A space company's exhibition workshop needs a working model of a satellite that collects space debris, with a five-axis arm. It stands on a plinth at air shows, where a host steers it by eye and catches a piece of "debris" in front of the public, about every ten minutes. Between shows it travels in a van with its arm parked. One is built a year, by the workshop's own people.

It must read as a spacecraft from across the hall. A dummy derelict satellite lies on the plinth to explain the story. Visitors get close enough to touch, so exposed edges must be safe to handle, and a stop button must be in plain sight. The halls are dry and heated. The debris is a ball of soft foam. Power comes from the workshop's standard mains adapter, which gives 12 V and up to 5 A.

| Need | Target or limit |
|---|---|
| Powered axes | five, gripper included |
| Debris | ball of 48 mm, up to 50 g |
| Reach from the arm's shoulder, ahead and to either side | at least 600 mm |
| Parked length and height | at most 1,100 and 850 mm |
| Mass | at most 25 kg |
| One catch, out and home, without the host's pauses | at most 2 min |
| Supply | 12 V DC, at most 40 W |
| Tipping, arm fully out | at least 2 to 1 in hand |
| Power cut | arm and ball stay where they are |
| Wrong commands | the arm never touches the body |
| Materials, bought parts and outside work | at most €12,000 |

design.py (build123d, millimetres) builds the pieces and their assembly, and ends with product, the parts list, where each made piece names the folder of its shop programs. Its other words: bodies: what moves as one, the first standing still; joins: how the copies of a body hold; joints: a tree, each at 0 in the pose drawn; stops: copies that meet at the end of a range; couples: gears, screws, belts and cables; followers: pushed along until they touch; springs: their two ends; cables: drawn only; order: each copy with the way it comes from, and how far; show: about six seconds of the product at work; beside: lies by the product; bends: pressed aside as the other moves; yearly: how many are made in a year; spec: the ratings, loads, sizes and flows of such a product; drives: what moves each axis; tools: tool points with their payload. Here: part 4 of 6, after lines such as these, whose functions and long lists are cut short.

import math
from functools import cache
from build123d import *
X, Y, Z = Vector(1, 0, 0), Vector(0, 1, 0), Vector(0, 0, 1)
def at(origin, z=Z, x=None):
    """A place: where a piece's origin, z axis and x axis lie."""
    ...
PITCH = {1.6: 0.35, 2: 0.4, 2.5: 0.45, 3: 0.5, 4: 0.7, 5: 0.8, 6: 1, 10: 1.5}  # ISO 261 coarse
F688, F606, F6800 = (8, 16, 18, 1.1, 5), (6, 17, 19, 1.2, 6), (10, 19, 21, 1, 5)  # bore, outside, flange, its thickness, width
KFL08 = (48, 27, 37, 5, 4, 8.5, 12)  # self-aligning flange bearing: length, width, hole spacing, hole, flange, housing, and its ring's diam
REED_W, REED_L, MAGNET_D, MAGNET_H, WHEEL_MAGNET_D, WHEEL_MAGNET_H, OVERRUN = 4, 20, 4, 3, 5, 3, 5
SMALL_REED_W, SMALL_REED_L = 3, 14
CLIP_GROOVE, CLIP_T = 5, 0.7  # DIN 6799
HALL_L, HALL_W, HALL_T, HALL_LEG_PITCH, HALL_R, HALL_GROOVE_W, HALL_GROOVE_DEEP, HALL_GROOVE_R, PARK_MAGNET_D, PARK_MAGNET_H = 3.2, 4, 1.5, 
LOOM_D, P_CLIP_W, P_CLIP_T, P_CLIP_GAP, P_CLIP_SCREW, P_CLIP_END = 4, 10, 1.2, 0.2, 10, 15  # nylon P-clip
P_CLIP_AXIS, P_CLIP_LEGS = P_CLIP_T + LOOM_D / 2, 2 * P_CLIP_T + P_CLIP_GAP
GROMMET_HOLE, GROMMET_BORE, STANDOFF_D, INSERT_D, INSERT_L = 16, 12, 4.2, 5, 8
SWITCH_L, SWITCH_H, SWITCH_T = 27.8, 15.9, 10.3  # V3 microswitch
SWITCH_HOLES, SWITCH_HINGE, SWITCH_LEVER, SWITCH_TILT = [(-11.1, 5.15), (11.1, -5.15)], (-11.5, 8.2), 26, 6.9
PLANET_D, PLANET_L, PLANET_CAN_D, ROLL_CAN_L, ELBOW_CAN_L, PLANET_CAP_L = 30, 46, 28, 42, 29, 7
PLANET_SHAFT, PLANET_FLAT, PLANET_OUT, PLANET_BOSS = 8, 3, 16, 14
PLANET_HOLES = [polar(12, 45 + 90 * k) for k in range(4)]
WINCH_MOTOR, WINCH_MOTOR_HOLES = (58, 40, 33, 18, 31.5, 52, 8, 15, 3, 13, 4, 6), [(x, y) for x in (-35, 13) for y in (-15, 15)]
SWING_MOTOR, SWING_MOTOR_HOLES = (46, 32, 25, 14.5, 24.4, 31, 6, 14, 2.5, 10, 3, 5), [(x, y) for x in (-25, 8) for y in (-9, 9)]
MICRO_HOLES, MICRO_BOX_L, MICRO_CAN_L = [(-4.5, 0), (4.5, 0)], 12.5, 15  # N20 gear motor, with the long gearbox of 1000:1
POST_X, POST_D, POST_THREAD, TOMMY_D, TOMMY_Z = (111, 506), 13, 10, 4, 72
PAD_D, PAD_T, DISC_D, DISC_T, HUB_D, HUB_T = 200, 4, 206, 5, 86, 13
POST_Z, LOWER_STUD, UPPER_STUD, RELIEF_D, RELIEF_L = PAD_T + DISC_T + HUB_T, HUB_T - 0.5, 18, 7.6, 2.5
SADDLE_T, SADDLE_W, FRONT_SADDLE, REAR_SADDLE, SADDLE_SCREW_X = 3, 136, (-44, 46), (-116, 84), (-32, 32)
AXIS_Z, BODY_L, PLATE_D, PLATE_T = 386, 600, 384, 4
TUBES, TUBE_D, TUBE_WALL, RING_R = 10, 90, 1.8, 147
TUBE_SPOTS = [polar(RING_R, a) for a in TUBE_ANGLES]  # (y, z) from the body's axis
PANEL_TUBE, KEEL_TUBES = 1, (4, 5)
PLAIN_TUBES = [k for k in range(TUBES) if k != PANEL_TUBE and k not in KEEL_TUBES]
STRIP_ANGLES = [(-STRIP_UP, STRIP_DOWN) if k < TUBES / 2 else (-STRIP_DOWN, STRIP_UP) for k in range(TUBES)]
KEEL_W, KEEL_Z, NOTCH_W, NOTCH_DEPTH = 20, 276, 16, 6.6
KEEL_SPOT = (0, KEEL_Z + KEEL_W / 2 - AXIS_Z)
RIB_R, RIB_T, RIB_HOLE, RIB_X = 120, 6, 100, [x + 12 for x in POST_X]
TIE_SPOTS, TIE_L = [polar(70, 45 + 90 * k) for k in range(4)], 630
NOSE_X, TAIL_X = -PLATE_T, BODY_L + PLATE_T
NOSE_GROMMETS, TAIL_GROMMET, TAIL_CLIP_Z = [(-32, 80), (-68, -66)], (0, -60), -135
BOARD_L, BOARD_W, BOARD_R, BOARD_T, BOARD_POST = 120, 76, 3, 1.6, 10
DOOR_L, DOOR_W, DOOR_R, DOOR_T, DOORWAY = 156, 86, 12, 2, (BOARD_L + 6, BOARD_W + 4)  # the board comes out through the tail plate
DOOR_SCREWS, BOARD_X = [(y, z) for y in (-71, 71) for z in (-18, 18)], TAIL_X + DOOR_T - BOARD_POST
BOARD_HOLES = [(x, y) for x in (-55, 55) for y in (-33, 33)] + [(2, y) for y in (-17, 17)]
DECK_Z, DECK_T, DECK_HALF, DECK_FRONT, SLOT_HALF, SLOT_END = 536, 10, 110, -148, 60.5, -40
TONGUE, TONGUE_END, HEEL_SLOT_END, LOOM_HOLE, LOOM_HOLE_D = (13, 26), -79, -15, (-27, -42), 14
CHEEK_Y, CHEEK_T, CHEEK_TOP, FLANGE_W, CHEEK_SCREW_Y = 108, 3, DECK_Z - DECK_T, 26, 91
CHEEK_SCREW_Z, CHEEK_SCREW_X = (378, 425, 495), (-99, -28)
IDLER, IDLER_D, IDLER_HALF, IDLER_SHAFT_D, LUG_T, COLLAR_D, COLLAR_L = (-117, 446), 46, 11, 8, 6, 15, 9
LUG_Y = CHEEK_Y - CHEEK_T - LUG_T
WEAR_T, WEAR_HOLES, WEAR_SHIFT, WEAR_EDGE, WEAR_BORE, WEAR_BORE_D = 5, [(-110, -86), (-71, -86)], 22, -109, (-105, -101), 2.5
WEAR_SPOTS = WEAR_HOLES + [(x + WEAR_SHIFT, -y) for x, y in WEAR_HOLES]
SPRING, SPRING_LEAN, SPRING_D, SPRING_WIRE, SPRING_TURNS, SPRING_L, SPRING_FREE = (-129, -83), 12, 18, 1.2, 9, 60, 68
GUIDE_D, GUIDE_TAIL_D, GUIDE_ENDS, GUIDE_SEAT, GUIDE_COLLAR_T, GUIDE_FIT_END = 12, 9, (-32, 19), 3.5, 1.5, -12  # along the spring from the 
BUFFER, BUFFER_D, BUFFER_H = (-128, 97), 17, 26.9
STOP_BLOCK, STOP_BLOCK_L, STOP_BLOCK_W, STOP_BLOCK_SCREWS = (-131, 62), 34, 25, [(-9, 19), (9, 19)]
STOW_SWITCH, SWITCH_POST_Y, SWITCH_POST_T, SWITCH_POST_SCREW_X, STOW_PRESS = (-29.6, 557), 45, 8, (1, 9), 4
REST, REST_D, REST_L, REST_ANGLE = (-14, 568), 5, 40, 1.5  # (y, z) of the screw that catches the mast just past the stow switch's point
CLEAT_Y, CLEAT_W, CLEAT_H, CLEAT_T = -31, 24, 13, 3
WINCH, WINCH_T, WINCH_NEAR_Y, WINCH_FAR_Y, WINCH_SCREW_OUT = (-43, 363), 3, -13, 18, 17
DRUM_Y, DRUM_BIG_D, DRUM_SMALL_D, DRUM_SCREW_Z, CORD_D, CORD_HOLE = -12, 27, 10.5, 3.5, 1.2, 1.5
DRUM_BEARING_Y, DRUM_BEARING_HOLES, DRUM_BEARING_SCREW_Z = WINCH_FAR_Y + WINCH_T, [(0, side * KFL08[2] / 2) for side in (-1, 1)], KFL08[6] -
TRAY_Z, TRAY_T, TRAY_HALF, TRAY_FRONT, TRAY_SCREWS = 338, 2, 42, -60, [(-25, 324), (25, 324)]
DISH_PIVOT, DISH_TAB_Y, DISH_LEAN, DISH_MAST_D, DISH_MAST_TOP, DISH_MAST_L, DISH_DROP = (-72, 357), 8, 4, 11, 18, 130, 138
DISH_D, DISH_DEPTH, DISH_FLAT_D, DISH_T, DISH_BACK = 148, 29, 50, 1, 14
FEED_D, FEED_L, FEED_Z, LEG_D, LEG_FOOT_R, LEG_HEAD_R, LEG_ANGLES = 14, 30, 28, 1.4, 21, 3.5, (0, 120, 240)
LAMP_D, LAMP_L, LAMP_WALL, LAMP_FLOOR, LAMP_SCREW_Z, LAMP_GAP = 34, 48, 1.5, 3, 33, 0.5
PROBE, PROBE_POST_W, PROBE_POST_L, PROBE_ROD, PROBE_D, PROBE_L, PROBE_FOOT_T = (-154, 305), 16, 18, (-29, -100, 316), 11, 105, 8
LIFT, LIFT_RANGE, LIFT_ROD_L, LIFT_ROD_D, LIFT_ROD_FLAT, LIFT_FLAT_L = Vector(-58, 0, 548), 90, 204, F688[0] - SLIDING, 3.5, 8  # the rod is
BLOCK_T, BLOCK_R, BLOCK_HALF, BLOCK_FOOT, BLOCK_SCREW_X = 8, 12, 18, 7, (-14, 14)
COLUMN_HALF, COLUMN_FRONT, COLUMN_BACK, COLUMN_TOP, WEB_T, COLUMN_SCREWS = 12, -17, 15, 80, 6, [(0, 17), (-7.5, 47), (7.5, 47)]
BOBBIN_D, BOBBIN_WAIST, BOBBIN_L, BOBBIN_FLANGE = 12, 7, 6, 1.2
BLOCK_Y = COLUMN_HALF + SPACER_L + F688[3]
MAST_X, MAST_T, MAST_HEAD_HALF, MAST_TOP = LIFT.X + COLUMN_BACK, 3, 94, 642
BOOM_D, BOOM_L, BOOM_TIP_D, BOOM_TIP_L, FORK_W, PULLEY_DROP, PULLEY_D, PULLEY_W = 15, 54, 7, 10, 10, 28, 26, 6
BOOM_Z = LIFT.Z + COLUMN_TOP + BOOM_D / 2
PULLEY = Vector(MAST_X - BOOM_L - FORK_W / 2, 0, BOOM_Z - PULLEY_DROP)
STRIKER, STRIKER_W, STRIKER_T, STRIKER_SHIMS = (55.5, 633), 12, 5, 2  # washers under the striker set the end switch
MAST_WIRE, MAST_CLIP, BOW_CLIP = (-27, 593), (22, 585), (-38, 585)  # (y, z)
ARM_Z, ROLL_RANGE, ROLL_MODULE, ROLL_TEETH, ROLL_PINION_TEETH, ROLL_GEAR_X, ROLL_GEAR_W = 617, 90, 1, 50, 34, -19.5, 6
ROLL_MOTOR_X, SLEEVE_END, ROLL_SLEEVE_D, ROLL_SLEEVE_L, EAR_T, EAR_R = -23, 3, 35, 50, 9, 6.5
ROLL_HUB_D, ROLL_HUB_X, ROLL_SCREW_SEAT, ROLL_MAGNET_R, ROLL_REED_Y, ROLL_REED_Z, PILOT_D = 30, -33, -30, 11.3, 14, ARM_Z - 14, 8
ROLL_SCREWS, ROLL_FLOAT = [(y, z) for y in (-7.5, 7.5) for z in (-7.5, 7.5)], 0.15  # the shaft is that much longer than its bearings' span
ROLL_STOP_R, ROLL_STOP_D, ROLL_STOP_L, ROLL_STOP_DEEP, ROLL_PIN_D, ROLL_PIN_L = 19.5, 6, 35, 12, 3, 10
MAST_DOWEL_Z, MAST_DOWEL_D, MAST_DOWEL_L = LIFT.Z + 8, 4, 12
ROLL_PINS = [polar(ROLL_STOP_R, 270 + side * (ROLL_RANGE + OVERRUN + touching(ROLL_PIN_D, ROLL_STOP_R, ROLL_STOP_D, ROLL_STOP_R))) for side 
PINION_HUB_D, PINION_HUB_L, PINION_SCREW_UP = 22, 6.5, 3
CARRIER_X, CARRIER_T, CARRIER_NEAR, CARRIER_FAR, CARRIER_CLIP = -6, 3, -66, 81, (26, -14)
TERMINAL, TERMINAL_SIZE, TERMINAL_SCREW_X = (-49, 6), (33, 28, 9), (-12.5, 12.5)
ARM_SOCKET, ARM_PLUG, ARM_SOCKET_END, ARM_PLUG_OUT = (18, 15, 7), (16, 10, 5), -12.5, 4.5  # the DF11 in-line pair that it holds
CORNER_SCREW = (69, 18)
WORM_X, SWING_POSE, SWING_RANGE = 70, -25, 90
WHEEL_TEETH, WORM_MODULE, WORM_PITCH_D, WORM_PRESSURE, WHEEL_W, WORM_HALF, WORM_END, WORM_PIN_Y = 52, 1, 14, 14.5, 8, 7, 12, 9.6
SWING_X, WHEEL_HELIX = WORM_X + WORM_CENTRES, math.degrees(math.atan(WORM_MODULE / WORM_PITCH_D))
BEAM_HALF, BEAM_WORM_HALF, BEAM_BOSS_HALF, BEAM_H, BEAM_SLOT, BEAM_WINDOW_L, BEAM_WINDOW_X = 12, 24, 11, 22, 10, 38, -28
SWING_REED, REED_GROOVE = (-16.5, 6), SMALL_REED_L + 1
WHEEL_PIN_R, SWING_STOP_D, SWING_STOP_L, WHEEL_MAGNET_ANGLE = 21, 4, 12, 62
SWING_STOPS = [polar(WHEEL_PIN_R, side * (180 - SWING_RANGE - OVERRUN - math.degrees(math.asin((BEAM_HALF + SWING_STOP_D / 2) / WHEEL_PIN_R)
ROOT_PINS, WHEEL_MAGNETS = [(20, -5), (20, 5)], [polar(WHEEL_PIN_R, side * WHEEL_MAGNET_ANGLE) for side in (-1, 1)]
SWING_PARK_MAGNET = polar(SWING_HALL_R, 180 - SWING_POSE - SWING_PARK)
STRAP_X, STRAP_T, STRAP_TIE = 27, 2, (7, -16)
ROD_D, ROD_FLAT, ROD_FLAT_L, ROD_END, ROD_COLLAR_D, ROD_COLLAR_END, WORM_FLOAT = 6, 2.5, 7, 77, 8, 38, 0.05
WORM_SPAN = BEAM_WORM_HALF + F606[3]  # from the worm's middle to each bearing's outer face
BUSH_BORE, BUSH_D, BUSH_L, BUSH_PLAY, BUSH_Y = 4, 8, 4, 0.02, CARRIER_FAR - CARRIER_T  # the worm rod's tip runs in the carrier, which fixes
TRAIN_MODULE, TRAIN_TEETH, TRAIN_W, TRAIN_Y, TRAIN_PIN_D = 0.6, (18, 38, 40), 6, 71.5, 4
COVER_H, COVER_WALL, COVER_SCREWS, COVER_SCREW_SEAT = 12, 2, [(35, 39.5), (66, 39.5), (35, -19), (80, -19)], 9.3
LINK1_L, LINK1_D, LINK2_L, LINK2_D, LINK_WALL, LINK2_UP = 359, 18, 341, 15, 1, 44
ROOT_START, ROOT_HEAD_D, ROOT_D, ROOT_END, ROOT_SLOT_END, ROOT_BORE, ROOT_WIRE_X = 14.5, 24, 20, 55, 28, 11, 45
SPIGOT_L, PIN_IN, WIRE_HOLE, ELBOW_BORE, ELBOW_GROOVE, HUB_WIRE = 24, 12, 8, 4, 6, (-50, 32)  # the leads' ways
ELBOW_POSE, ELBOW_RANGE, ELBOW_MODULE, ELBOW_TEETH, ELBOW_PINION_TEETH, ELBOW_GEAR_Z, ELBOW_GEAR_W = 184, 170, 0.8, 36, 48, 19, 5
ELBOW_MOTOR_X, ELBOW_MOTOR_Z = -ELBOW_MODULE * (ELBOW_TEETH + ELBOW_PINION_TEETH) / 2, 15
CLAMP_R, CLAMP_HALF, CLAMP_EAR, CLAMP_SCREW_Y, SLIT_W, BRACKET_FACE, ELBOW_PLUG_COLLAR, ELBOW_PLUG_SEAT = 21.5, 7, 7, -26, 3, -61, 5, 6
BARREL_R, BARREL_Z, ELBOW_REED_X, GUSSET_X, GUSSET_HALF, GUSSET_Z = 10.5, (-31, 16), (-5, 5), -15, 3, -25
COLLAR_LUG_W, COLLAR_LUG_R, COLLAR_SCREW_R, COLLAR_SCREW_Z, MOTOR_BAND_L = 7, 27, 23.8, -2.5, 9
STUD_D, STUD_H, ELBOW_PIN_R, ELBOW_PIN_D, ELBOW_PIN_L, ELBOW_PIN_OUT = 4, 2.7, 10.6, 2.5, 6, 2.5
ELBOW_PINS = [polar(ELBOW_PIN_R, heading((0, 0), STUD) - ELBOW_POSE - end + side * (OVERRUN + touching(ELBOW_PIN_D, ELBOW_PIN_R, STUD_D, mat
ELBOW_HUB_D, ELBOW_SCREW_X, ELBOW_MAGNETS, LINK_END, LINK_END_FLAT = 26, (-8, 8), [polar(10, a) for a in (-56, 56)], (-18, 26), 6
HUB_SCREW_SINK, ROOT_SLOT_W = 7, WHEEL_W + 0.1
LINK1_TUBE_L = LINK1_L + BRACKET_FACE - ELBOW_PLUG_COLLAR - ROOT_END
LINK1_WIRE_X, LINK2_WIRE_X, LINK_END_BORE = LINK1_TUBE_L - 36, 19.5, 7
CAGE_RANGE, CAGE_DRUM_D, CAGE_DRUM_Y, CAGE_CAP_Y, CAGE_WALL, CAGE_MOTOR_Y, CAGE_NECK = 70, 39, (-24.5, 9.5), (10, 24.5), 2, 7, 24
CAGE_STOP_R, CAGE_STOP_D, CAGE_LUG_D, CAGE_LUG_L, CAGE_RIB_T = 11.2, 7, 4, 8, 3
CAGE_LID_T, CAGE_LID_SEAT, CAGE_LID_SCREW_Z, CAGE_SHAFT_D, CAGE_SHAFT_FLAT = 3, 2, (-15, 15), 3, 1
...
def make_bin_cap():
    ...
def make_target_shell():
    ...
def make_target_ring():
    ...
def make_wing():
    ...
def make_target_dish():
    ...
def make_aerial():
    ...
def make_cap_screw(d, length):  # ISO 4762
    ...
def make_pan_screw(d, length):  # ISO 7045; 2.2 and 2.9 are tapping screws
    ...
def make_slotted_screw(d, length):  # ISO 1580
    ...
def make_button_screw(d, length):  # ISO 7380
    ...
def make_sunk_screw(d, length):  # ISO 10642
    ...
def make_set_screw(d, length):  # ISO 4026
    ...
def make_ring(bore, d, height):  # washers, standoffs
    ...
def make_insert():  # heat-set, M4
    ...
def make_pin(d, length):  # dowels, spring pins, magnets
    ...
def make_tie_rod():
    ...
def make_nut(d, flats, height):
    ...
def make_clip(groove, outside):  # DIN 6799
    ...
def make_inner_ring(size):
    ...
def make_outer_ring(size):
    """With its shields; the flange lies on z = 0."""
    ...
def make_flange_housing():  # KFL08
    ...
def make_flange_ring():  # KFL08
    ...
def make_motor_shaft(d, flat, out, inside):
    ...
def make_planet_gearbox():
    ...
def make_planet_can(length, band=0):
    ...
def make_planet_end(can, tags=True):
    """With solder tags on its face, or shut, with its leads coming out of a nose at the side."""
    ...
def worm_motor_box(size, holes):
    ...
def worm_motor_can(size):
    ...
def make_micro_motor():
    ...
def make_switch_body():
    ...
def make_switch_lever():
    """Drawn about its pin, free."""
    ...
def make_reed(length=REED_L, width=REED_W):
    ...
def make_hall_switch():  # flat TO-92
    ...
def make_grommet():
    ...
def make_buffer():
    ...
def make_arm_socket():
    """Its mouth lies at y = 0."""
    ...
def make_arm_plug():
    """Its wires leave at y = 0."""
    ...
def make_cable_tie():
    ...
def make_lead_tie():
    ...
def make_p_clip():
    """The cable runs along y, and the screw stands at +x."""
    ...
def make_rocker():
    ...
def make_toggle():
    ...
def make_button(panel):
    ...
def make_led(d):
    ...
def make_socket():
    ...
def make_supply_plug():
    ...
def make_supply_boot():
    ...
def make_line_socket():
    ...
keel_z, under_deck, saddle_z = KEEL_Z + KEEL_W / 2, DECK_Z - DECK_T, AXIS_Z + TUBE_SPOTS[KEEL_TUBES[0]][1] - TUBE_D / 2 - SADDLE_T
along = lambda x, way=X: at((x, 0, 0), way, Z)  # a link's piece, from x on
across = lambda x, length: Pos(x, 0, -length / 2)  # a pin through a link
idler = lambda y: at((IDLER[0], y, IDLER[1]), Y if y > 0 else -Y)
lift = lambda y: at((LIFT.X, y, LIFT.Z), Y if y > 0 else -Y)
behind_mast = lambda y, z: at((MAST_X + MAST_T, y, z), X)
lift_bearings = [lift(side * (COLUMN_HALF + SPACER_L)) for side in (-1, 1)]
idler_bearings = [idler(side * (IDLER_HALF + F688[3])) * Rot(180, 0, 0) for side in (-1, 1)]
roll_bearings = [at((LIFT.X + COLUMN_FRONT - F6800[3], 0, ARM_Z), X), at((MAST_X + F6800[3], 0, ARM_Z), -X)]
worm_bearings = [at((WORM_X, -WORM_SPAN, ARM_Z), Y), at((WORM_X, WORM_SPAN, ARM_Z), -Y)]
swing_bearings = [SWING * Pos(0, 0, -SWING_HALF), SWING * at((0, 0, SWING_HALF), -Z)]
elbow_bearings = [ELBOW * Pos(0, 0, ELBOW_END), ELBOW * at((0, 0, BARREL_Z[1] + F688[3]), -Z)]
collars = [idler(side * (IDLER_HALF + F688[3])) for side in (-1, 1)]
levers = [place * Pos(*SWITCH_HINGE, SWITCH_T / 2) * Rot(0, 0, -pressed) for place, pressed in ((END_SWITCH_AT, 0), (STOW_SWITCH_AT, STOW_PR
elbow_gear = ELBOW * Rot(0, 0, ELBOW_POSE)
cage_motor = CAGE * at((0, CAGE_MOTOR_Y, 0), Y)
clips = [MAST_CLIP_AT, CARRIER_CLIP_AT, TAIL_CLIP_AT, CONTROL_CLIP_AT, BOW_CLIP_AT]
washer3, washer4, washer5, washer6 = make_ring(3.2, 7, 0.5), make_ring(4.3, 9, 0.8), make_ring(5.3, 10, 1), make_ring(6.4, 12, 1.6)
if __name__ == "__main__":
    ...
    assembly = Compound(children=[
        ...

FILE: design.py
        *[Pos(x, 0, POST_Z) * make_post() for x in POST_X],  # Post
        Pos(POST_X[0], 0, saddle_z) * make_front_saddle(),  # Front saddle-1
        Pos(POST_X[1], 0, saddle_z) * make_rear_saddle(),  # Rear saddle-1
        *[at((post + x, TUBE_SPOTS[k][0], saddle_z), -Z) * make_pan_screw(2.9, 13) for post in POST_X for x in SADDLE_SCREW_X for k in KEEL_TUBES],  # Saddle screw
        at((NOSE_X, 0, AXIS_Z), X) * make_nose_plate(),  # Nose plate-1
        at((BODY_L, 0, AXIS_Z), X) * make_tail_plate(),  # Tail plate-1
        *[tube_at(k) * make_tube() for k in PLAIN_TUBES],  # Tube
        tube_at(PANEL_TUBE, 0) * make_panel_tube(),  # Panel tube-1
        *[tube_at(k, turn) * make_keel_tube() for k, turn in zip(KEEL_TUBES, (0, 180))],  # Keel tube
        *[tube_at(k, turn) * Pos(0, 0, x) * make_backer() for k, turn, x in BACKERS],  # Backer
        *[tube_at(k) * Rot(0, 0, a) * make_strip() for k in range(TUBES) for a in STRIP_ANGLES[k]],  # Strip
        *[tube_at(k) * end * make_plug() for k in range(TUBES) for end in (Pos(), at((0, 0, BODY_L), -Z))],  # Plug
        *[tube_at(k) * end * make_insert() for k in range(TUBES) for end in (at((0, 0, 0), -Z), Pos(0, 0, BODY_L))],  # Plug insert
        *[end(*spot) * make_sunk_screw(4, 12) for end in (nose, tail) for spot in TUBE_SPOTS],  # Plug screw
        Pos(0, 0, keel_z) * make_keel(),  # Keel-1
        *[end(*KEEL_SPOT) * make_sunk_screw(5, 16) for end in (nose, tail)],  # Keel screw
        *[at((x, 0, AXIS_Z), X) * make_rib() for x in RIB_X],  # Rib
        *[at(((BODY_L + TIE_L) / 2, y, AXIS_Z + z), X) * make_tie_rod() for y, z in TIE_SPOTS],  # Tie rod
        *[end(*spot) * washer6 for end in (nose, tail) for spot in TIE_SPOTS],  # Tie washer
        *[end(*spot, 1.6) * make_nut(6, 10, 7) for end in (nose, tail) for spot in TIE_SPOTS],  # Tie nut
        *[end(*spot, -PLATE_T - 5.2) * make_nut(6, 10, 5.2) for end in (nose, tail) for spot in TIE_SPOTS],  # Inner tie nut
        *[place * make_grommet() for place in (*[nose(*spot) for spot in NOSE_GROMMETS], tail(*TAIL_GROMMET))],  # Grommet
        BOARD_AT * Pos(0, 0, -BOARD_POST) * make_board_door(),  # Board door-1
        *[tail(*spot, DOOR_T) * make_pan_screw(4, 6) for spot in DOOR_SCREWS],  # Door screw
        *[BOARD_AT * Pos(*spot, -BOARD_POST) * make_ring(3, STANDOFF_D, BOARD_POST) for spot in BOARD_HOLES],  # Board standoff
        BOARD_AT * make_board(),  # Board-1
        *[BOARD_AT * Pos(*spot, BOARD_T) * make_pan_screw(3, 6) for spot in BOARD_HOLES],  # Board screw
        *[place * make_p_clip() for place in clips],  # Cable clip
        *[place * Pos(P_CLIP_SCREW, 0, P_CLIP_LEGS) * washer3 for place in clips],  # Clip washer
        *[place * Pos(P_CLIP_SCREW, 0, P_CLIP_LEGS + 0.5) * make_pan_screw(3, 6) for place in clips[:3] + clips[4:]],  # Clip screw
        clips[3] * Pos(P_CLIP_SCREW, 0, P_CLIP_LEGS + 0.5) * make_pan_screw(2.9, 9.5),  # Control clip screw-1
        at((0, -CHEEK_Y, 0), Y, -X) * make_near_cheek(),  # Near cheek-1
        at((0, CHEEK_Y, 0), -Y) * make_far_cheek(),  # Far cheek-1
        *[at((IDLER[0], y, IDLER[1]), -Y) * make_lug() for y in (-LUG_Y, LUG_Y + LUG_T)],  # Lug
        *[nose(*spot, CHEEK_T) * make_cap_screw(4, 8) for spot in CHEEK_SPOTS],  # Cheek screw
        Pos(0, 0, under_deck) * make_deck(),  # Deck-1
        *[at((x, side * CHEEK_SCREW_Y, under_deck - CHEEK_T), -Z) * make_cap_screw(4, 8) for side in (-1, 1) for x in CHEEK_SCREW_X],  # Deck screw
        at((0, -SLOT_HALF, DECK_Z), -Y) * make_deck_rib(),  # Deck rib-1
        *[place * make_wear_plate() for place in (Pos(0, 0, DECK_Z), at((WEAR_SHIFT, 0, DECK_Z + WEAR_T), -Z))],  # Wear plate
        *[Pos(*spot, DECK_Z + WEAR_T) * make_slotted_screw(5, 12) for spot in WEAR_SPOTS],  # Wear screw
        Pos(NOSE_X, CLEAT_Y, DECK_Z) * make_cleat(),  # Cleat-1
        at((REST_X + REST_L, *REST), X) * make_set_screw(REST_D, REST_L),  # Rest screw-1
        nose(*REST_SPOT) * make_nut(REST_D, 8, 4.7),  # Rest nut-1
        SPRING_AT * make_spring_guide(),  # Spring guide-1
        SPRING_AT * Pos(0, 0, GUIDE_SEAT) * make_spring(),  # Spring-1
        SPRING_AT * make_plunger(),  # Plunger-1
        SPRING_AT * Pos(0, 0, GUIDE_SEAT + SPRING_L) * make_plunger_head(),  # Plunger head-1
        SPRING_AT * Pos(0, 0, GUIDE_ENDS[0] - CLIP_T) * make_clip(CLIP_GROOVE, 11),  # Plunger clip-1
        Pos(*BUFFER, DECK_Z) * make_buffer(),  # Buffer-1
        Pos(*STOP_BLOCK, DECK_Z) * make_stop_block(),  # Stop block-1
        at((STOW_SWITCH[0], SWITCH_POST_Y + SWITCH_POST_T, DECK_Z), -Y) * make_switch_post(),  # Switch post-1
        *[at((*spot, under_deck), -Z) * make_cap_screw(3, 16) for spot in FITTING_SPOTS],  # Fitting screw
        *[at((*spot, under_deck), -Z) * washer3 for spot in POST_SPOTS],  # Post washer
        *[at((*spot, under_deck - 0.5), -Z) * make_cap_screw(3, 16) for spot in POST_SPOTS],  # Post screw
        Pos(*LOOM_HOLE, under_deck - 1) * make_ring(LOOM_HOLE_D - 2, LOOM_HOLE_D, DECK_T + 2),  # Deck sleeve-1
        END_SWITCH_AT * make_switch_body(),  # End switch-1
        levers[0] * make_switch_lever(),  # End switch lever-1
        STOW_SWITCH_AT * make_switch_body(),  # Stow switch-1
        levers[1] * make_switch_lever(),  # Stow switch lever-1
        *[place * Pos(*spot) * face * make_pan_screw(3, 16) for place, face in ((END_SWITCH_AT, Rot(180, 0, 0)), (STOW_SWITCH_AT, Pos(0, 0, SWITCH_T))) for spot in SWITCH_HOLES],  # Switch screw
        at((IDLER[0], 0, IDLER[1]), Y) * make_idler_shaft(),  # Idler shaft-1
        at((IDLER[0], 0, IDLER[1]), Y) * make_idler(),  # Idler-1
        *[place * make_inner_ring(F688) for place in idler_bearings],  # Idler inner ring
        *[place * make_outer_ring(F688) for place in idler_bearings],  # Idler outer ring
        *[place * make_collar() for place in collars],  # Collar
        *[place * at((IDLER_SHAFT_D / 2 + 4, 0, (COLLAR_L + 1) / 2), X) * make_set_screw(3, 4) for place in collars],  # Collar screw
        *[idler(side * (LUG_Y + LUG_T)) * washer5 for side in (-1, 1)],  # Idler washer
        *[idler(side * (LUG_Y + LUG_T + 1)) * make_button_screw(5, 16) for side in (-1, 1)],  # Idler screw
        at((WINCH[0], WINCH_NEAR_Y, WINCH[1]), -Y) * make_motor_bracket(),  # Motor bracket-1
        at((WINCH[0], WINCH_FAR_Y, WINCH[1]), Y) * make_drum_bracket(),  # Drum bracket-1
        *[nose(*spot, WINCH_T) * make_cap_screw(4, 8) for spot in WINCH_SPOTS],  # Bracket screw
        WINCH_DRIVE * worm_motor_box(WINCH_MOTOR, WINCH_MOTOR_HOLES),  # Winch gearbox-1
        WINCH_DRIVE * worm_motor_can(WINCH_MOTOR),  # Winch motor-1
        WINCH_DRUM * Pos(0, 0, WINCH_NEAR_Y - WINCH_T - DRUM_Y) * make_motor_shaft(WINCH_MOTOR[6], WINCH_MOTOR[8], WINCH_MOTOR[7], WINCH_MOTOR[2]),  # Winch shaft-1
        *[WINCH_DRIVE * Pos(*spot, WINCH_T) * make_cap_screw(4, 8) for spot in WINCH_MOTOR_HOLES],  # Winch screw
        WINCH_DRUM * make_winch_drum(),  # Winch drum-1
        WINCH_DRUM * at((WINCH_MOTOR[8] + 6, 0, DRUM_SCREW_Z), X) * make_set_screw(4, 6),  # Drum set screw-1
        DRUM_BEARING_AT * make_flange_ring(),  # Drum inner ring-1
        DRUM_BEARING_AT * make_flange_housing(),  # Drum bearing-1
        *[DRUM_BEARING_AT * Pos(*spot, KFL08[4]) * make_cap_screw(4, 8) for spot in DRUM_BEARING_HOLES],  # Drum bearing screw
        DRUM_BEARING_AT * at((F688[0] / 2 + 3, 0, DRUM_BEARING_SCREW_Z), X) * make_set_screw(3, 3),  # Ring set screw-1
        Pos(NOSE_X, 0, TRAY_Z) * make_tray(),  # Tray-1
        *[nose(*spot, TRAY_T) * make_cap_screw(4, 6) for spot in TRAY_SPOTS],  # Tray screw
        DISH_MAST * make_dish_knuckle(),  # Dish knuckle-1
        DISH_MAST * at((0, -3, 0), -Y) * make_cap_screw(4, 20),  # Knuckle screw-1
        DISH_MAST * at((0, DISH_TAB_Y + TRAY_T, 0), Y) * make_nut(4, 7, 5),  # Knuckle nut-1
        DISH_MAST * Pos(0, 0, -DISH_MAST_L) * make_dish_mast(),  # Dish mast-1
        DISH_MAST * Pos(0, 0, -DISH_DROP) * make_dish_socket(),  # Dish socket-1
        DISH * make_insert(),  # Dish insert-1
        DISH * make_dish(),  # Dish-1
        DISH * Pos(0, 0, DISH_T) * make_pan_screw(4, 8),  # Dish screw-1
        *[DISH * Rot(0, 0, a) * make_feed_leg() for a in LEG_ANGLES],  # Feed leg
        DISH * Pos(0, 0, FEED_Z) * make_feed(),  # Feed-1
        *[place * make_lamp_cup() for place in LAMP_AT],  # Lamp cup
        *[place * Pos(0, 0, -1) * make_led(5) for place in LAMP_AT],  # Lamp
        *[nose(*spot) * washer3 for spot in LAMP_SPOTS],  # Lamp washer
        *[nose(*spot, LAMP_GAP + LAMP_WALL + 0.2) * make_cap_screw(3, 6) for spot in LAMP_SPOTS],  # Lamp screw
        nose(*PROBE_SPOT) * make_probe_post(),  # Probe post-1
        Pos(NOSE_X - PROBE_POST_L, *PROBE) * make_probe_hinge(),  # Probe hinge-1
        nose(*PROBE_SPOT, PROBE_POST_L + PROBE_FOOT_T) * make_cap_screw(3, 30),  # Probe screw-1
        at(PROBE_ROD, Y) * make_probe_rod(),  # Probe rod-1
        *[at((LIFT.X, y, LIFT.Z), -Y) * make_bearing_block() for y in (-BLOCK_Y, BLOCK_Y + BLOCK_T)],  # Bearing block
        *[at((*spot, under_deck), -Z) * make_cap_screw(3, 16) for spot in BLOCK_SPOTS],  # Block screw
        *[place * make_inner_ring(F688) for place in lift_bearings],  # Lift inner ring
        *[place * make_outer_ring(F688) for place in lift_bearings],  # Lift outer ring
        *[place * make_spacer() for place in (lift(-COLUMN_HALF), lift(COLUMN_HALF), SWING * at((0, 0, -WHEEL_W / 2), -Z), SWING * Pos(0, 0, WHEEL_W / 2))],  # Spacer
        at(LIFT, Y, -Z) * make_lift_rod(),  # Lift rod-1
        at(LIFT, -Y) * make_column(),  # Column-1
        at(LIFT - Z * (LIFT_ROD_FLAT + 6), -Z) * make_set_screw(4, 6),  # Rod set screw-1
        *[place * make_cord_bobbin() for place in BOBBINS_AT],  # Cord bobbin
        *[place * Pos(0, 0, BOBBIN_L) * make_cap_screw(4, 12) for place in BOBBINS_AT],  # Bobbin screw
        at((MAST_X - ROLL_STOP_DEEP, 0, ARM_Z - ROLL_STOP_R), X) * make_pin(ROLL_STOP_D, ROLL_STOP_L),  # Roll stop-1
        at((MAST_X + MAST_T, 0, MAST_DOWEL_Z), -X) * make_pin(MAST_DOWEL_D, MAST_DOWEL_L),  # Mast dowel-1
        at((MAST_X, 0, 0), X) * make_mast_plate(),  # Mast plate-1
        *[behind_mast(*spot) * make_cap_screw(4, 12) for spot in MAST_SPOTS],  # Mast screw
        *[at((MAST_X - 0.5 * k, *STRIKER), -X) * washer3 for k in range(STRIKER_SHIMS)],  # Striker shim
        at((MAST_X - 0.5 * STRIKER_SHIMS, *STRIKER), -X) * make_striker(),  # Striker-1
        behind_mast(*STRIKER) * make_cap_screw(3, 8),  # Striker screw-1
        at((MAST_X, 0, BOOM_Z), -X) * make_boom(),  # Boom-1
        behind_mast(0, BOOM_Z) * make_cap_screw(6, 16),  # Boom screw-1
        Pos(PULLEY) * make_pulley_fork(),  # Pulley fork-1
        at((PULLEY.X - FORK_W / 2, 0, BOOM_Z), -X) * washer4,  # Fork washer-1
        at((PULLEY.X - FORK_W / 2 - 0.8, 0, BOOM_Z), -X) * make_pan_screw(4, 8),  # Fork screw-1
        at(PULLEY, Y) * make_boom_pulley(),  # Boom pulley-1
        at(PULLEY - Y * 6, Y) * make_pin(TRAIN_PIN_D, 12),  # Pulley pin-1
        ROLL_DRIVE * make_roll_sleeve(),  # Roll sleeve-1
        ROLL_DRIVE * make_planet_gearbox(),  # Roll gearbox-1
        ROLL_DRIVE * make_planet_can(ROLL_CAN_L),  # Roll motor-1
        ROLL_DRIVE * make_planet_end(ROLL_CAN_L),  # Roll motor end-1
        ROLL_PINION * make_motor_shaft(PLANET_SHAFT, PLANET_FLAT, PLANET_OUT, 5),  # Roll motor shaft-1
        *[place * make_cable_tie() for place in (ROLL_DRIVE * Pos(0, 0, -64) * Rot(0, 0, -60), ELBOW_DRIVE * Pos(0, 0, -63) * Rot(0, 0, 180))],  # Cable tie
        *[drive * Pos(*spot, SLEEVE_END) * make_sunk_screw(3, 8) for drive in (ROLL_DRIVE, ELBOW_DRIVE) for spot in PLANET_HOLES],  # Motor screw
        ROLL_PINION * Pos(0, 0, ROLL_GEAR_X - ROLL_MOTOR_X) * make_roll_pinion(),  # Roll pinion-1
        *[place * make_pin(PARK_MAGNET_D, PARK_MAGNET_H) for place in (ROLL_PINION * Pos(*ROLL_PARK_MAGNET, ROLL_GEAR_X - ROLL_MOTOR_X), SWING * at((*SWING_PARK_MAGNET, WHEEL_W / 2), -Z))],  # Park magnet
        *[place * make_hall_switch() for place in (ROLL_HALL, SWING_HALL, ELBOW_HALL)],  # Hall switch
        ROLL_PINION * at((PLANET_FLAT + 8, 0, ROLL_GEAR_X - ROLL_MOTOR_X + ROLL_GEAR_W + PINION_SCREW_UP), X) * make_set_screw(4, 8),  # Roll set screw-1
        *[place * make_inner_ring(F6800) for place in roll_bearings],  # Roll inner ring
        *[place * make_outer_ring(F6800) for place in roll_bearings],  # Roll outer ring
        at((0, 0, ARM_Z), X) * make_roll_gear(),  # Roll gear-1
        *[at((ROLL_GEAR_X + ROLL_GEAR_W, y, ARM_Z + z), -X) * make_pin(ROLL_PIN_D, ROLL_PIN_L) for y, z in ROLL_PINS],  # Roll pin
        roll_bearings[0] * at((0, 0, -ROLL_FLOAT), -Z) * make_ring(4.3, 12, 1),  # Roll washer-1
        roll_bearings[0] * at((0, 0, -ROLL_FLOAT - 1), -Z) * make_cap_screw(4, 10),  # Roll shaft screw-1
        at((ROLL_HUB_X, 0, ARM_Z + ROLL_MAGNET_R), X) * make_pin(MAGNET_D, MAGNET_H),  # Roll magnet-1
        *[behind_mast(side * ROLL_REED_Y, ROLL_REED_Z) * Rot(0, 0, 90) * make_reed() for side in (-1, 1)],  # Roll reed
        Pos(0, 0, ARM_Z) * make_carrier(),  # Carrier-1
        *[at((ROLL_SCREW_SEAT, y, ARM_Z + z), -X) * make_cap_screw(3, 35) for y, z in ROLL_SCREWS],  # Carrier screw
        at((CARRIER_X, CORNER_SCREW[0], ARM_Z + CORNER_SCREW[1]), -X) * make_pan_screw(3, 4),  # Corner screw-1
        at((WORM_X, BUSH_Y, ARM_Z), Y) * make_ring(BUSH_BORE, BUSH_D, BUSH_L),  # Worm bush-1
        TERMINAL_AT * Pos(0, ARM_SOCKET_END, ARM_SOCKET[2] / 2) * make_arm_socket(),  # Arm socket-1
        TERMINAL_AT * Pos(0, ARM_SOCKET_END - ARM_PLUG_OUT, ARM_SOCKET[2] / 2) * make_arm_plug(),  # Arm plug-1
        TERMINAL_AT * make_terminal_block(),  # Terminal block-1
        *[TERMINAL_AT * Pos(x, 0, ARM_SOCKET[2]) * make_pan_screw(3, 10) for x in TERMINAL_SCREW_X],  # Terminal screw
        SWING_DRIVE * worm_motor_box(SWING_MOTOR, SWING_MOTOR_HOLES),  # Swing gearbox-1
        SWING_DRIVE * worm_motor_can(SWING_MOTOR),  # Swing motor-1
        TRAIN_PINION * at((0, 0, CARRIER_FAR), -Z) * make_motor_shaft(SWING_MOTOR[6], SWING_MOTOR[8], SWING_MOTOR[7], SWING_MOTOR[2]),  # Swing motor shaft-1
        *[SWING_DRIVE * Pos(*spot, CARRIER_T) * make_sunk_screw(3, 6) for spot in SWING_MOTOR_HOLES],  # Swing motor screw
        TRAIN_PINION * Pos(0, 0, TRAIN_Y) * make_train_pinion(),  # Train pinion-1
        TRAIN_IDLER * Pos(0, 0, TRAIN_Y) * make_train_idler(),  # Train idler-1
        TRAIN_IDLER * at((0, 0, CARRIER_FAR), -Z) * make_pin(TRAIN_PIN_D, 14),  # Train pin-1
        WORM * Pos(0, 0, TRAIN_Y) * make_train_wheel(),  # Train wheel-1
        at((0, CARRIER_FAR - CARRIER_T, ARM_Z), -Y) * make_gear_cover(),  # Gear cover-1
        *[at((x, CARRIER_FAR - CARRIER_T - COVER_SCREW_SEAT, ARM_Z + z), -Y) * make_cap_screw(2.5, 12) for x, z in COVER_SCREWS],  # Cover screw
        Pos(SWING_X, 0, ARM_Z) * make_beam(),  # Beam-1
        Pos(STRAP_X, 0, ARM_Z + BEAM_H / 2) * make_strap(),  # Strap-1
        Pos(STRAP_X, 0, ARM_Z + BEAM_H / 2 + STRAP_T) * make_pan_screw(4, 8),  # Strap screw-1
        TIE_AT * make_lead_tie(),  # Lead tie-1
        *[Pos(SWING_X + SWING_REED[0], side * SWING_REED[1], ARM_Z - BEAM_H / 2) * make_reed(SMALL_REED_L, SMALL_REED_W) for side in (-1, 1)],  # Swing reed
        WORM * make_worm_rod(),  # Worm rod-1
        WORM * make_worm(),  # Worm-1
        WORM * at((-5, 0, WORM_PIN_Y), X) * make_pin(2, 10),  # Worm pin-1
        *[place * make_inner_ring(F606) for place in worm_bearings],  # Worm inner ring
        *[place * make_outer_ring(F606) for place in worm_bearings],  # Worm outer ring
        WORM * at((0, 0, -WORM_SPAN - WORM_FLOAT), -Z) * make_ring(3.2, 9, 0.8),  # Worm washer-1
        WORM * at((0, 0, -WORM_SPAN - WORM_FLOAT - 0.8), -Z) * make_button_screw(3, 8),  # Worm screw-1
        SWING * make_worm_wheel(),  # Worm wheel-1
        *[SWING * Pos(*spot, -WHEEL_W / 2) * make_pin(WHEEL_MAGNET_D, WHEEL_MAGNET_H) for spot in WHEEL_MAGNETS],  # Swing magnet

        *[SWING * Pos(*spot, -WHEEL_W / 2) * make_pin(SWING_STOP_D, SWING_STOP_L) for spot in SWING_STOPS],  # Swing stop
        *[place * make_inner_ring(F688) for place in swing_bearings],  # Swing inner ring
        *[place * make_outer_ring(F688) for place in swing_bearings],  # Swing outer ring
        SWING * make_swing_pin(),  # Swing pin-1
        SWING * Pos(0, 0, SWING_HALF) * washer4,  # Swing washer-1
        SWING * Pos(0, 0, SWING_HALF + 0.8) * make_button_screw(4, 8),  # Swing screw-1
        SWING * along(0) * make_link_root(),  # Link root-1
        *[SWING * Pos(*spot, -10) * make_pin(3, 20) for spot in ROOT_PINS],  # Root pin
        SWING * along(ROOT_END) * make_link1_tube(),  # Link 1 tube-1
        *[SWING * across(ROOT_END + x, LINK1_D) * make_pin(3, LINK1_D) for x in (PIN_IN, LINK1_TUBE_L - PIN_IN)],  # Link 1 pin
        ELBOW * along(BRACKET_FACE, -X) * make_elbow_plug(),  # Elbow plug-1
        ELBOW * along(BRACKET_FACE - ELBOW_PLUG_SEAT, -X) * make_cap_screw(5, 14),  # Elbow plug screw-1
        ELBOW * make_elbow_bracket(),  # Elbow bracket-1
        ELBOW * at((ELBOW_MOTOR_X - CLAMP_EAR, CLAMP_SCREW_Y, 0), -X) * make_cap_screw(3, 14),  # Clamp screw-1
        ELBOW_DRIVE * make_elbow_sleeve(),  # Elbow sleeve-1
        ELBOW_DRIVE * COLLAR_SCREW_AT * make_cap_screw(3, 8),  # Sleeve screw-1
        ELBOW_DRIVE * make_planet_gearbox(),  # Elbow gearbox-1
        ELBOW_DRIVE * make_planet_can(ELBOW_CAN_L, MOTOR_BAND_L),  # Elbow motor-1
        ELBOW_DRIVE * make_planet_end(ELBOW_CAN_L, tags=False),  # Elbow motor end-1
        ELBOW_PINION * make_motor_shaft(PLANET_SHAFT, PLANET_FLAT, PLANET_OUT, 5),  # Elbow motor shaft-1
        ELBOW_PINION * Pos(0, 0, ELBOW_GEAR_Z - ELBOW_MOTOR_Z) * make_elbow_pinion(),  # Elbow pinion-1
        *[ELBOW_PINION * Pos(*spot, ELBOW_GEAR_Z - ELBOW_MOTOR_Z) * make_pin(MAGNET_D, MAGNET_H) for spot in OPEN_MAGNET_SPOTS],  # Open magnet
        ELBOW_PINION * at((PLANET_FLAT + 8, 0, ELBOW_HUB_Z - ELBOW_MOTOR_Z + PINION_SCREW_UP), X) * make_set_screw(4, 8),  # Elbow set screw-1
        *[ELBOW * at((x, BARREL_R, BARREL_Z[1] - REED_L / 2), Y, Z) * make_reed() for x in ELBOW_REED_X],  # Elbow reed
        *[place * make_inner_ring(F688) for place in elbow_bearings],  # Elbow inner ring
        *[place * make_outer_ring(F688) for place in elbow_bearings],  # Elbow outer ring
        elbow_gear * make_elbow_gear(),  # Elbow gear-1
        *[elbow_gear * Pos(*spot, ELBOW_GEAR_Z) * make_pin(MAGNET_D, MAGNET_H) for spot in ELBOW_MAGNETS],  # Elbow magnet
        *[elbow_gear * Pos(*spot, ELBOW_GEAR_Z - ELBOW_PIN_OUT) * make_pin(ELBOW_PIN_D, ELBOW_PIN_L) for spot in ELBOW_PINS],  # Elbow pin
        ELBOW * at((0, 0, ELBOW_END), -Z, -X) * make_clip(ELBOW_GROOVE, 12),  # Elbow clip-1
        elbow_gear * Pos(0, 0, ELBOW_HUB_Z) * make_elbow_hub(),  # Elbow hub-1
        elbow_gear * Pos(0, 0, ELBOW_END - 2.2) * make_ring(ELBOW_BORE - 1, ELBOW_BORE, ELBOW_HUB_Z + 5.2 - ELBOW_END),  # Shaft liner-1
        *[place * make_ring(5, 6, 7) for place in (at((MAST_X - 2, *MAST_WIRE), X), elbow_gear * Rot(0, 0, HUB_WIRE[0]) * at((ELBOW_HUB_D / 2, 0, HUB_WIRE[1]), -X))],  # Small sleeve
        SWING * at((ROOT_END + LINK1_WIRE_X, LINK1_D / 2, 0), -Y) * make_ring(WIRE_HOLE - 1, WIRE_HOLE, 2.5),  # Large sleeve-1
        LINK2 * at((LINK2_WIRE_X, -LINK2_D / 2, 0), Y) * make_ring(5, 6, 3.5),  # Link end sleeve-1
        SWING * Pos(ROOT_WIRE_X, 0, -ROOT_D / 2) * make_ring(WIRE_HOLE - 1, WIRE_HOLE, 6),  # Root sleeve-1
        LINK2 * along(0) * make_link_end(),  # Link end-1
        *[LINK2 * Pos(x, 0, LINK2_D / 2 - HUB_SCREW_SINK) * make_cap_screw(3, 25) for x in ELBOW_SCREW_X],  # Hub screw
        LINK2 * along(LINK_END[1]) * make_link2_tube(),  # Link 2 tube-1
        *[LINK2 * across(LINK_END[1] + x, 16) * make_pin(2, 16) for x in (PIN_IN, LINK2_TUBE_L - PIN_IN)],  # Link 2 pin
        CAGE * make_cage_drum(),  # Cage drum-1
        CAGE * at((0, CAGE_DRUM_Y[0], 0), -Y) * make_cage_lid(),  # Cage lid-1
        *[CAGE * at((0, CAGE_DRUM_Y[0] - CAGE_LID_SEAT, z), -Y) * make_pan_screw(2.2, 6.5) for z in CAGE_LID_SCREW_Z],  # Lid screw
        cage_motor * make_micro_motor(),  # Cage motor-1
        cage_motor * Rot(0, 0, 180) * make_motor_shaft(CAGE_SHAFT_D, CAGE_SHAFT_FLAT, 10, 4),  # Cage motor shaft-1
        *[cage_motor * Pos(*spot, CAGE_DRUM_Y[1] - CAGE_MOTOR_Y) * make_cap_screw(1.6, 4) for spot in MICRO_HOLES],  # Cage motor screw
        CAGE * make_cage_cap(),  # Cage cap-1
        CAGE * at((CAGE_STOP_R, CAGE_DRUM_Y[1], 0), Y) * make_ring(CAGE_LUG_D, CAGE_STOP_D, CAGE_LUG_L),  # Cage buffer-1
        CAGE * at((0, CAGE_HUB_Y, 0), Y, -X) * make_cage_hub(),  # Cage hub-1
        CAGE * at((-CAGE_SHAFT_FLAT - CAGE_DOG_L, CAGE_DOG_Y, 0), -X) * make_set_screw(3, CAGE_DOG_L),  # Cage set screw-1
        *[jaw * make_hoop() for jaw in (CAGE, FIXED_JAW)],  # Hoop
        *[jaw * Pos(0, y, 0) * make_guard() for jaw, y in ((CAGE, HOOP_Y[0] + GUARD_OFF), (FIXED_JAW, HOOP_Y[1] - GUARD_OFF))],  # Guard
        *[jaw * at((HOOP_X + (HOOP_D + RUNG_D) / 2, (sum(HOOP_Y) - RUNG_L) / 2, z), Y) * make_rung() for jaw in (CAGE, FIXED_JAW) for z in RUNG_Z],  # Rung
        *[jaw * at((-2.5, SPOKE_Y, z), X) * make_spoke() for jaw in (CAGE, FIXED_JAW) for z in SPOKE_Z],  # Spoke
        CAGE * at((HOOP_X + HOOP_D / 2, HOOP_Y[0] + (HOOP_D - RUNG_D) / 2, STAY_Z), X) * make_spoke(),  # Spoke-5
        *[PANEL * Pos(x, 0) * make_panel_seat() for x in PANEL_FIXING_X],  # Panel seat
        PANEL * make_panel_base(),  # Panel base-1
        *[PANEL * place * make_pan_screw(3, 4) for place in PANEL_END_SCREWS_AT],  # Panel end screw
        *[PANEL * Pos(x, PANEL_DROP, PANEL_BASE_T) * make_pan_screw(2.9, 13) for x in PANEL_FIXING_X],  # Panel base screw
        *[PANEL * Pos(*spot) * make_ring(3, STANDOFF_D, PANEL_POST) for spot in PANEL_CORNERS],  # Panel standoff
        PANEL_FACE * make_panel_cover(),  # Panel cover-1
        *[PANEL_FACE * Pos(*spot) * make_button_screw(3, 8) for spot in PANEL_CORNERS],  # Panel screw
        PANEL_FACE * Pos(*ROCKER) * Rot(0, 0, 90) * make_rocker(),  # Rocker-1
        *[PANEL_FACE * Pos(x, 0) * make_toggle() for x in TOGGLE_X],  # Toggle
        *[PANEL_FACE * Pos(x, 0) * make_ring(6.4, 11, TOGGLE_WASHER_T) for x in TOGGLE_X],  # Toggle washer
        *[PANEL_FACE * Pos(x, 0, TOGGLE_WASHER_T) * make_nut(6, 8, 2) for x in TOGGLE_X],  # Toggle nut
        PANEL_FACE * Pos(STOP_X, 0) * make_button(PANEL_T),  # Stop button-1
        PANEL_FACE * Pos(ROCKER[0], LED_Y, -PANEL_T - 1) * make_led(5),  # Power lamp-1
        *[PANEL_FACE * Pos(x, LED_Y, -PANEL_T - 1) * make_led(3) for x in TOGGLE_X],  # Drive lamp
        SOCKET_BASE * make_socket_bracket(),  # Socket bracket-1
        *[SOCKET_BASE * at((x, -3, 0), -Y) * make_pan_screw(2.9, 13) for x in SOCKET_SCREW_X],  # Socket bracket screw
        SOCKET * make_socket(),  # Socket-1
        *[SOCKET * Pos(*spot, 1.5) * make_pan_screw(2.2, 6.5) for spot in SOCKET_HOLES],  # Socket screw
        SOCKET * make_supply_plug(),  # Supply plug-1
        SOCKET * make_supply_boot(),  # Supply boot-1
        SUPPLY_AT * make_line_socket(),  # Line socket-1
        CONTROL_AT * make_control_box(),  # Control box-1
        CONTROL_AT * Pos(0, 0, CONTROL_SIZE[2]) * make_control_plate(),  # Control plate-1
        *[CONTROL_AT * Pos(*spot, CONTROL_SIZE[2] + CONTROL_PLATE_T) * make_button(CONTROL_PLATE_T) for spot in CONTROL_BUTTONS],  # Control button
        *[place * make_nut(7, 10, 2) for place in (PANEL_FACE * Pos(STOP_X, 0), *[CONTROL_AT * Pos(*spot, CONTROL_SIZE[2] + CONTROL_PLATE_T) for spot in CONTROL_BUTTONS])],  # Button nut
        *[CONTROL_AT * Pos(*spot, CONTROL_SIZE[2] + CONTROL_PLATE_T) * make_pan_screw(2.2, 6.5) for spot in CONTROL_SCREWS],  # Control screw
        CONTROL_AT * at((CONTROL_SIZE[0] / 2, *CONTROL_SIDE_SCREW), X) * make_pan_screw(2.9, 9.5),  # Control side screw-1
        *[tail(*spot) * make_nozzle() for spot in NOZZLE_SPOTS],  # Nozzle
        *[tail(*spot, NOZZLE_T) * washer3 for spot in NOZZLE_SPOTS],  # Nozzle washer
        *[tail(*spot, NOZZLE_T + 0.5) * make_pan_screw(3, 5) for spot in NOZZLE_SPOTS],  # Nozzle screw
        MODULE_AT * make_module_spigot(),  # Module spigot-1
        *[MODULE_AT * Pos(*spot, MODULE_SPIGOT_T) * make_pan_screw(4, 8) for spot in MODULE_SCREWS],  # Module screw
        MODULE_AT * make_module(),  # Module-1
        *[MODULE_AT * Rot(0, 0, a) * Pos(0, 0, z) * make_module_rail() for a, z in zip(RAIL_ANGLES, RAIL_Z)],  # Module rail
        MODULE_AT * Rot(0, 0, HATCH_ANGLE) * Pos(0, 0, HATCH_Z) * make_module_hatch(),  # Module hatch-1
        *[MODULE_AT * Rot(0, 0, a) * Pos(0, 0, z) * make_handrail() for a, z in zip(HANDRAIL_ANGLES, HANDRAIL_Z)],  # Handrail
        *[MODULE_AT * Rot(0, 0, a) * at((HALO_R + 1, 0, HALO_Z), -X) * make_halo_stay() for a in HALO_ANGLES],  # Halo stay
        MODULE_AT * Pos(0, 0, HALO_Z + HALO_D) * make_halo(),  # Halo-1
        Pos(BODY_L, 0, AXIS_Z) * make_tail_sensor(),  # Tail sensor-1
        BIN_AT * make_bin(),  # Bin-1
        BIN_AT * BIN_AXIS.location * make_bin_cap(),  # Bin cap-1
        TARGET_AT * make_target_shell(),  # Target shell-1
        TARGET_AT * Pos(0, 0, TARGET_NOSE) * make_target_ring(),  # Target ring-1
        *[TARGET_AT * at((side * WING_ROOT, WING_UP, WING_Z), Y, X * side) * make_wing() for side in (-1, 1)],  # Wing
        TARGET_AT * at(TARGET_DISH, -X) * make_target_dish(),  # Target dish-1
        TARGET_AT * at(AERIAL, Y) * make_aerial(),  # Aerial-1
    ])


# ---- Product

RED, OLIVE, CREAM, BLUE, NAVY, YELLOW = "#c8301c paint", "#a39a55 paint", "#ddd5b5 paint", "#4f9fd4 paint", "#1d3a86 paint", "#c9a227 paint"
WHITE, GREY, GREEN, LIME, MOSS, BLACK = "#f1f1ee paint", "#aeb6be paint", "#1f6b3c paint", "#62a13a paint", "#5d7f4c paint", "#1b1b1e paint"
BAR, SHEET, STEEL, STAINLESS, BRASS, WIRE = "aluminium 6061-T6", "aluminium 5052-H32", "mild steel S235", "stainless steel 303", "brass C360", "brass C260"
TOUGH = "alloy steel 42CrMo4"  # as bar is sold: quenched and tempered


def xyz(vector):
    return [round(c, 3) + 0 for c in Vector(vector)]


def spot_on(place, x=0, y=0, z=0):
    return (place * Pos(x, y, z)).position


def way_of(place, way=Z):
    return spot_on(place, *way) - place.position


def thread(d, start, end, male=False, pitch=None):
    return {"male": male, "d": d, "pitch": pitch or PITCH[d], "from": xyz(start), "to": xyz(end)}


def tapped(d, holes, depth):
    return [thread(d, (*spot, 0), (*spot, -depth)) for spot in holes]


def made(material, finish, *names, **more):
    return {name: {"folder": name.lower().replace(" ", "_"), "material": material, "finish": finish, **more} for name in names}


def standard(size, *names, **more):
    return {name: {"bought": size, **more} for name in names}


def unit(size, material, finish, grams, *names, **more):
    return standard(size, *names, material=material, finish=finish, grams=grams, **more)


def planet_unit(size, name, finish, grams):
    box = unit(size, "steel", "steel", 115, f"{name} gearbox", threads=tapped(3, PLANET_HOLES, 6))
    return box | unit(size, "steel", finish, grams, f"{name} motor") | unit(size, "pa66", "black plastic", 6, f"{name} motor end") | unit(size, "steel", "steel", 8, f"{name} motor shaft")


def each(name, *numbers):
    """Copies by their numbers; a single number counts them."""
    return [f"{name}-{n}" for n in (range(1, numbers[0] + 1) if len(numbers) == 1 else numbers)]


def one(*names):
    return [f"{name}-1" for name in names]


WINCH_UNIT, SWING_UNIT = "worm gear motor, box 58 x 40, 12 V 1.2 A, 10 rpm, 3.5 N m", "worm gear motor, box 46 x 32, 12 V 0.3 A, 150 rpm, 0.12 N m"
ROLL_UNIT, ELBOW_UNIT = (f"planetary gear motor 30 x {PLANET_L + can + PLANET_CAP_L}, 12 V 0.3 A, 731:1, 3 rpm, 3 N m, with {ends}" for can, ends in ((ROLL_CAN_L, "solder tags"), (ELBOW_CAN_L, "flying leads")))
MICRO_UNIT = "micro metal gear motor N20, 12 V 0.1 A, 1000:1, 10 rpm, 0.2 N m"
FLANGE_UNIT = "self-aligning flange ball bearing KFL08, 8 mm bore"
SWITCH_UNIT, PLUG_UNIT = "microswitch of V3 size with a 26 mm lever, gold-plated contacts", "circular cable plug M12, 2 contacts, 5 A, with angled boot"
POST_L = KEEL_Z - POST_Z

PIECES = {
    **made("rubber", "black rubber", "Base pad"),
    **made(STEEL, "#c3c8cc paint", "Base disc"),
    **made(STEEL, "#c3c8cc paint", "Base hub", threads=[thread(POST_THREAD, (0, 0, 0), (0, 0, HUB_T))]),
    **made(STAINLESS, "stainless steel", "Post", threads=[thread(POST_THREAD, (0, 0, -LOWER_STUD), (0, 0, -RELIEF_L), True), thread(POST_THREAD, (0, 0, POST_L + RELIEF_L), (0, 0, POST_L + UPPER_STUD), True)]),
    **made(BAR, "aluminium", "Keel", threads=[thread(POST_THREAD, (x, 0, -KEEL_W / 2), (x, 0, KEEL_W / 2)) for x in POST_X]),
    **made(SHEET, "aluminium", "Front saddle", "Rear saddle", "Motor bracket", "Drum bracket"),
    **made(SHEET, RED, "Nose plate", "Tail plate", "Board door", "Near cheek", "Far cheek", "Lug", "Tray"),
    **made("PVC", WHITE, "Tube", "Panel tube", "Keel tube"),
    **made("PVC", RED, "Strip"),
    **made("ABS", "white plastic", "Plug", "Backer"),
    **made("plywood", "plywood", "Rib"),
    **made("FR4", "green", "Board"),
    **made(BAR, RED, "Deck", "Deck rib", "Stop block", "Switch post", "Cleat"),
    **made("acetal (POM)", "#c8301c plastic", "Spring guide", "Plunger head"),
    **made("spring steel", RED, "Spring"),
    **made(BAR, OLIVE, "Wear plate", "Bearing block", "Column", "Mast plate", "Striker", "Boom", "Pulley fork", "Roll sleeve", "Strap"),
    **made(SHEET, OLIVE, "Carrier"),
    **made("PA12", OLIVE, "Gear cover", "Socket bracket"),
    **made(BAR, "aluminium", "Idler", "Collar", "Winch drum", "Beam", "Link root"),
    **made(TOUGH, "#27305c blackened steel", "Idler shaft", "Lift rod"),
    **made(STAINLESS, "stainless steel", "Spacer", "Worm rod", "Plunger"),
    **made(TOUGH, "blackened steel", "Worm", "Roll pinion", "Swing pin"),
    **made(BRASS, "brass", "Boom pulley", "Cord bobbin", "Roll gear", "Elbow gear", "Train pinion", "Train idler", "Train wheel", "Cage hub"),
    **made("aluminium 7075-T6", "black anodised aluminium", "Elbow pinion"),
    **made("phosphor bronze", "bronze", "Worm wheel"),
    **made("PA12", GREY, "Dish knuckle", "Dish socket"),
    **made(BAR, GREY, "Dish mast", "Feed"),
    **made("aluminium 1050-H14", GREY, "Dish"),
    **made(WIRE, GREY, "Feed leg"),
    **made(BAR, YELLOW, "Lamp cup", inside="#e9e6d8 paint"),
    **made(BAR, RED, "Probe post"),
    **made("PA12", NAVY, "Probe hinge"),
    **made(BAR, CREAM, "Probe rod", "Link 1 tube", "Link 2 tube", "Elbow plug", "Elbow bracket", "Elbow sleeve", "Link end"),
    **made(BAR, NAVY, "Elbow hub"),
    **made("PA12", CREAM, "Cage drum", "Cage lid", "Cage cap"),
    **made(WIRE, CREAM, "Hoop", "Rung", "Spoke"),
    **made(WIRE, "#24443a paint", "Guard"),
    **made(SHEET, BLUE, "Panel base", "Panel cover"),
    **made("PA12", BLUE, "Panel seat"),
    **made("PA12", "#5f9e7a paint", "Terminal block"),
    **made("PA12", "#4e8a62 paint", "Control box"),
    **made(SHEET, "#4e8a62 paint", "Control plate"),
    **made("aluminium 1050-H14", "polished aluminium", "Nozzle"),
    **made("PA12", GREEN, "Module", "Module spigot"),
    **made("PA12", LIME, "Module rail", "Module hatch"),
    **made(WIRE, YELLOW, "Handrail", "Halo", "Halo stay"),
    **made("PA12", "#2f7fb8 paint", "Tail sensor", "Bin"),
    **made("PA12", "#e2522a paint", "Bin cap"),
    **made("PA12", MOSS, "Target shell"),
    **made("PA12", "#b5a548 paint", "Target ring"),
    **made(SHEET, NAVY, "Wing"),
    **made(WIRE, MOSS, "Aerial"),
    **made("PA12", "#2f7fb8 paint", "Target dish"),
    **standard("TAPPING 2.9x13", "Saddle screw", "Socket bracket screw", "Panel base screw"),
    **standard("TAPPING 2.9x9.5", "Control side screw", "Control clip screw"),
    **standard("TAPPING 2.2x6.5", "Control screw", finish="#4e8a62 paint"),
    **standard("TAPPING 2.2x6.5", "Socket screw", "Lid screw"),
    **standard("ISO10642 M3x6", "Swing motor screw"),
    **standard("ISO10642 M3x8", "Motor screw"),
    **standard("ISO10642 M4x12", "Plug screw", finish=RED),
    **standard("ISO10642 M5x12", "Disc screw"),
    **standard("ISO10642 M5x16", "Keel screw", finish=RED),
    **standard("ISO4762 M1.6x4", "Cage motor screw"),
    **standard("ISO4762 M2.5x12", "Cover screw"),
    **standard("ISO4762 M3x6", "Lamp screw"),
    **standard("ISO4762 M3x8", "Striker screw", "Sleeve screw"),
    **standard("ISO4762 M3x14", "Clamp screw"),
    **standard("ISO4762 M3x16", "Fitting screw", "Post screw", "Block screw"),
    **standard("ISO4762 M3x25", "Hub screw", finish="stainless steel"),
    **standard("ISO4762 M3x30", "Probe screw"),
    **standard("ISO4762 M3x35", "Carrier screw", finish="stainless steel"),
    **standard("ISO4762 M4x6", "Tray screw"),
    **standard("ISO4762 M4x8", "Cheek screw", "Deck screw", "Bracket screw", "Winch screw", "Drum bearing screw"),
    **standard("ISO4762 M4x10", "Roll shaft screw"),
    **standard("ISO4762 M4x12", "Mast screw", "Bobbin screw"),
    **standard("ISO4762 M4x20", "Knuckle screw"),
    **standard("ISO4762 M5x14", "Elbow plug screw"),
    **standard("ISO4762 M6x16", "Boom screw"),
    **standard("ISO7045 M3x4", "Panel end screw", finish=BLUE),
    **standard("ISO7045 M3x4", "Corner screw", finish=OLIVE),
    **standard("ISO7045 M3x5", "Nozzle screw"),
    **standard("ISO7045 M3x6", "Board screw", "Clip screw"),
    **standard("ISO7045 M3x10", "Terminal screw"),
    **standard("ISO7045 M3x16", "Switch screw"),
    **standard("ISO7045 M4x6", "Door screw"),
    **standard("ISO7045 M4x8", "Dish screw", "Fork screw", "Strap screw", "Module screw"),
    **standard("ISO7380 M3x8", "Panel screw", finish="blackened steel"),
    **standard("ISO7380 M3x8", "Worm screw"),
    **standard("ISO7380 M4x8", "Swing screw"),
    **standard("ISO7380 M5x16", "Idler screw"),
    **standard("ISO4026 M3x3", "Ring set screw"),
    **standard("ISO4026 M3x4", "Collar screw"),
    **standard(f"ISO4026 M3x{CAGE_DOG_L}", "Cage set screw"),
    **standard("ISO4026 M4x6", "Drum set screw", "Rod set screw"),
    **standard("ISO4026 M4x8", "Roll set screw", "Elbow set screw"),
    **standard(f"ISO4026 M{REST_D}x{REST_L}", "Rest screw", finish="blackened steel"),
    **standard(f"ROD M6x{TIE_L}", "Tie rod"),
    **standard("ISO7040 M6", "Tie nut"),
    **standard(f"ISO4032 M{REST_D}", "Rest nut", finish=RED),
    **standard("ISO4032 M6", "Inner tie nut"),
    **standard("ISO10511 M4", "Knuckle nut"),
    **standard("ISO7089 M3", "Lamp washer", "Nozzle washer", "Clip washer", "Post washer", "Striker shim"),
    **standard("ISO7089 M4", "Fork washer", "Swing washer"),
    **standard("ISO7089 M5", "Idler washer"),
    **standard("ISO7089 M6", "Tie washer"),
    **standard("ISO2338 4x12", "Pulley pin"),
    **standard("ISO2338 4x14", "Train pin"),
    **standard(f"ISO2338 {MAST_DOWEL_D}x{MAST_DOWEL_L}", "Mast dowel", finish="stainless steel"),
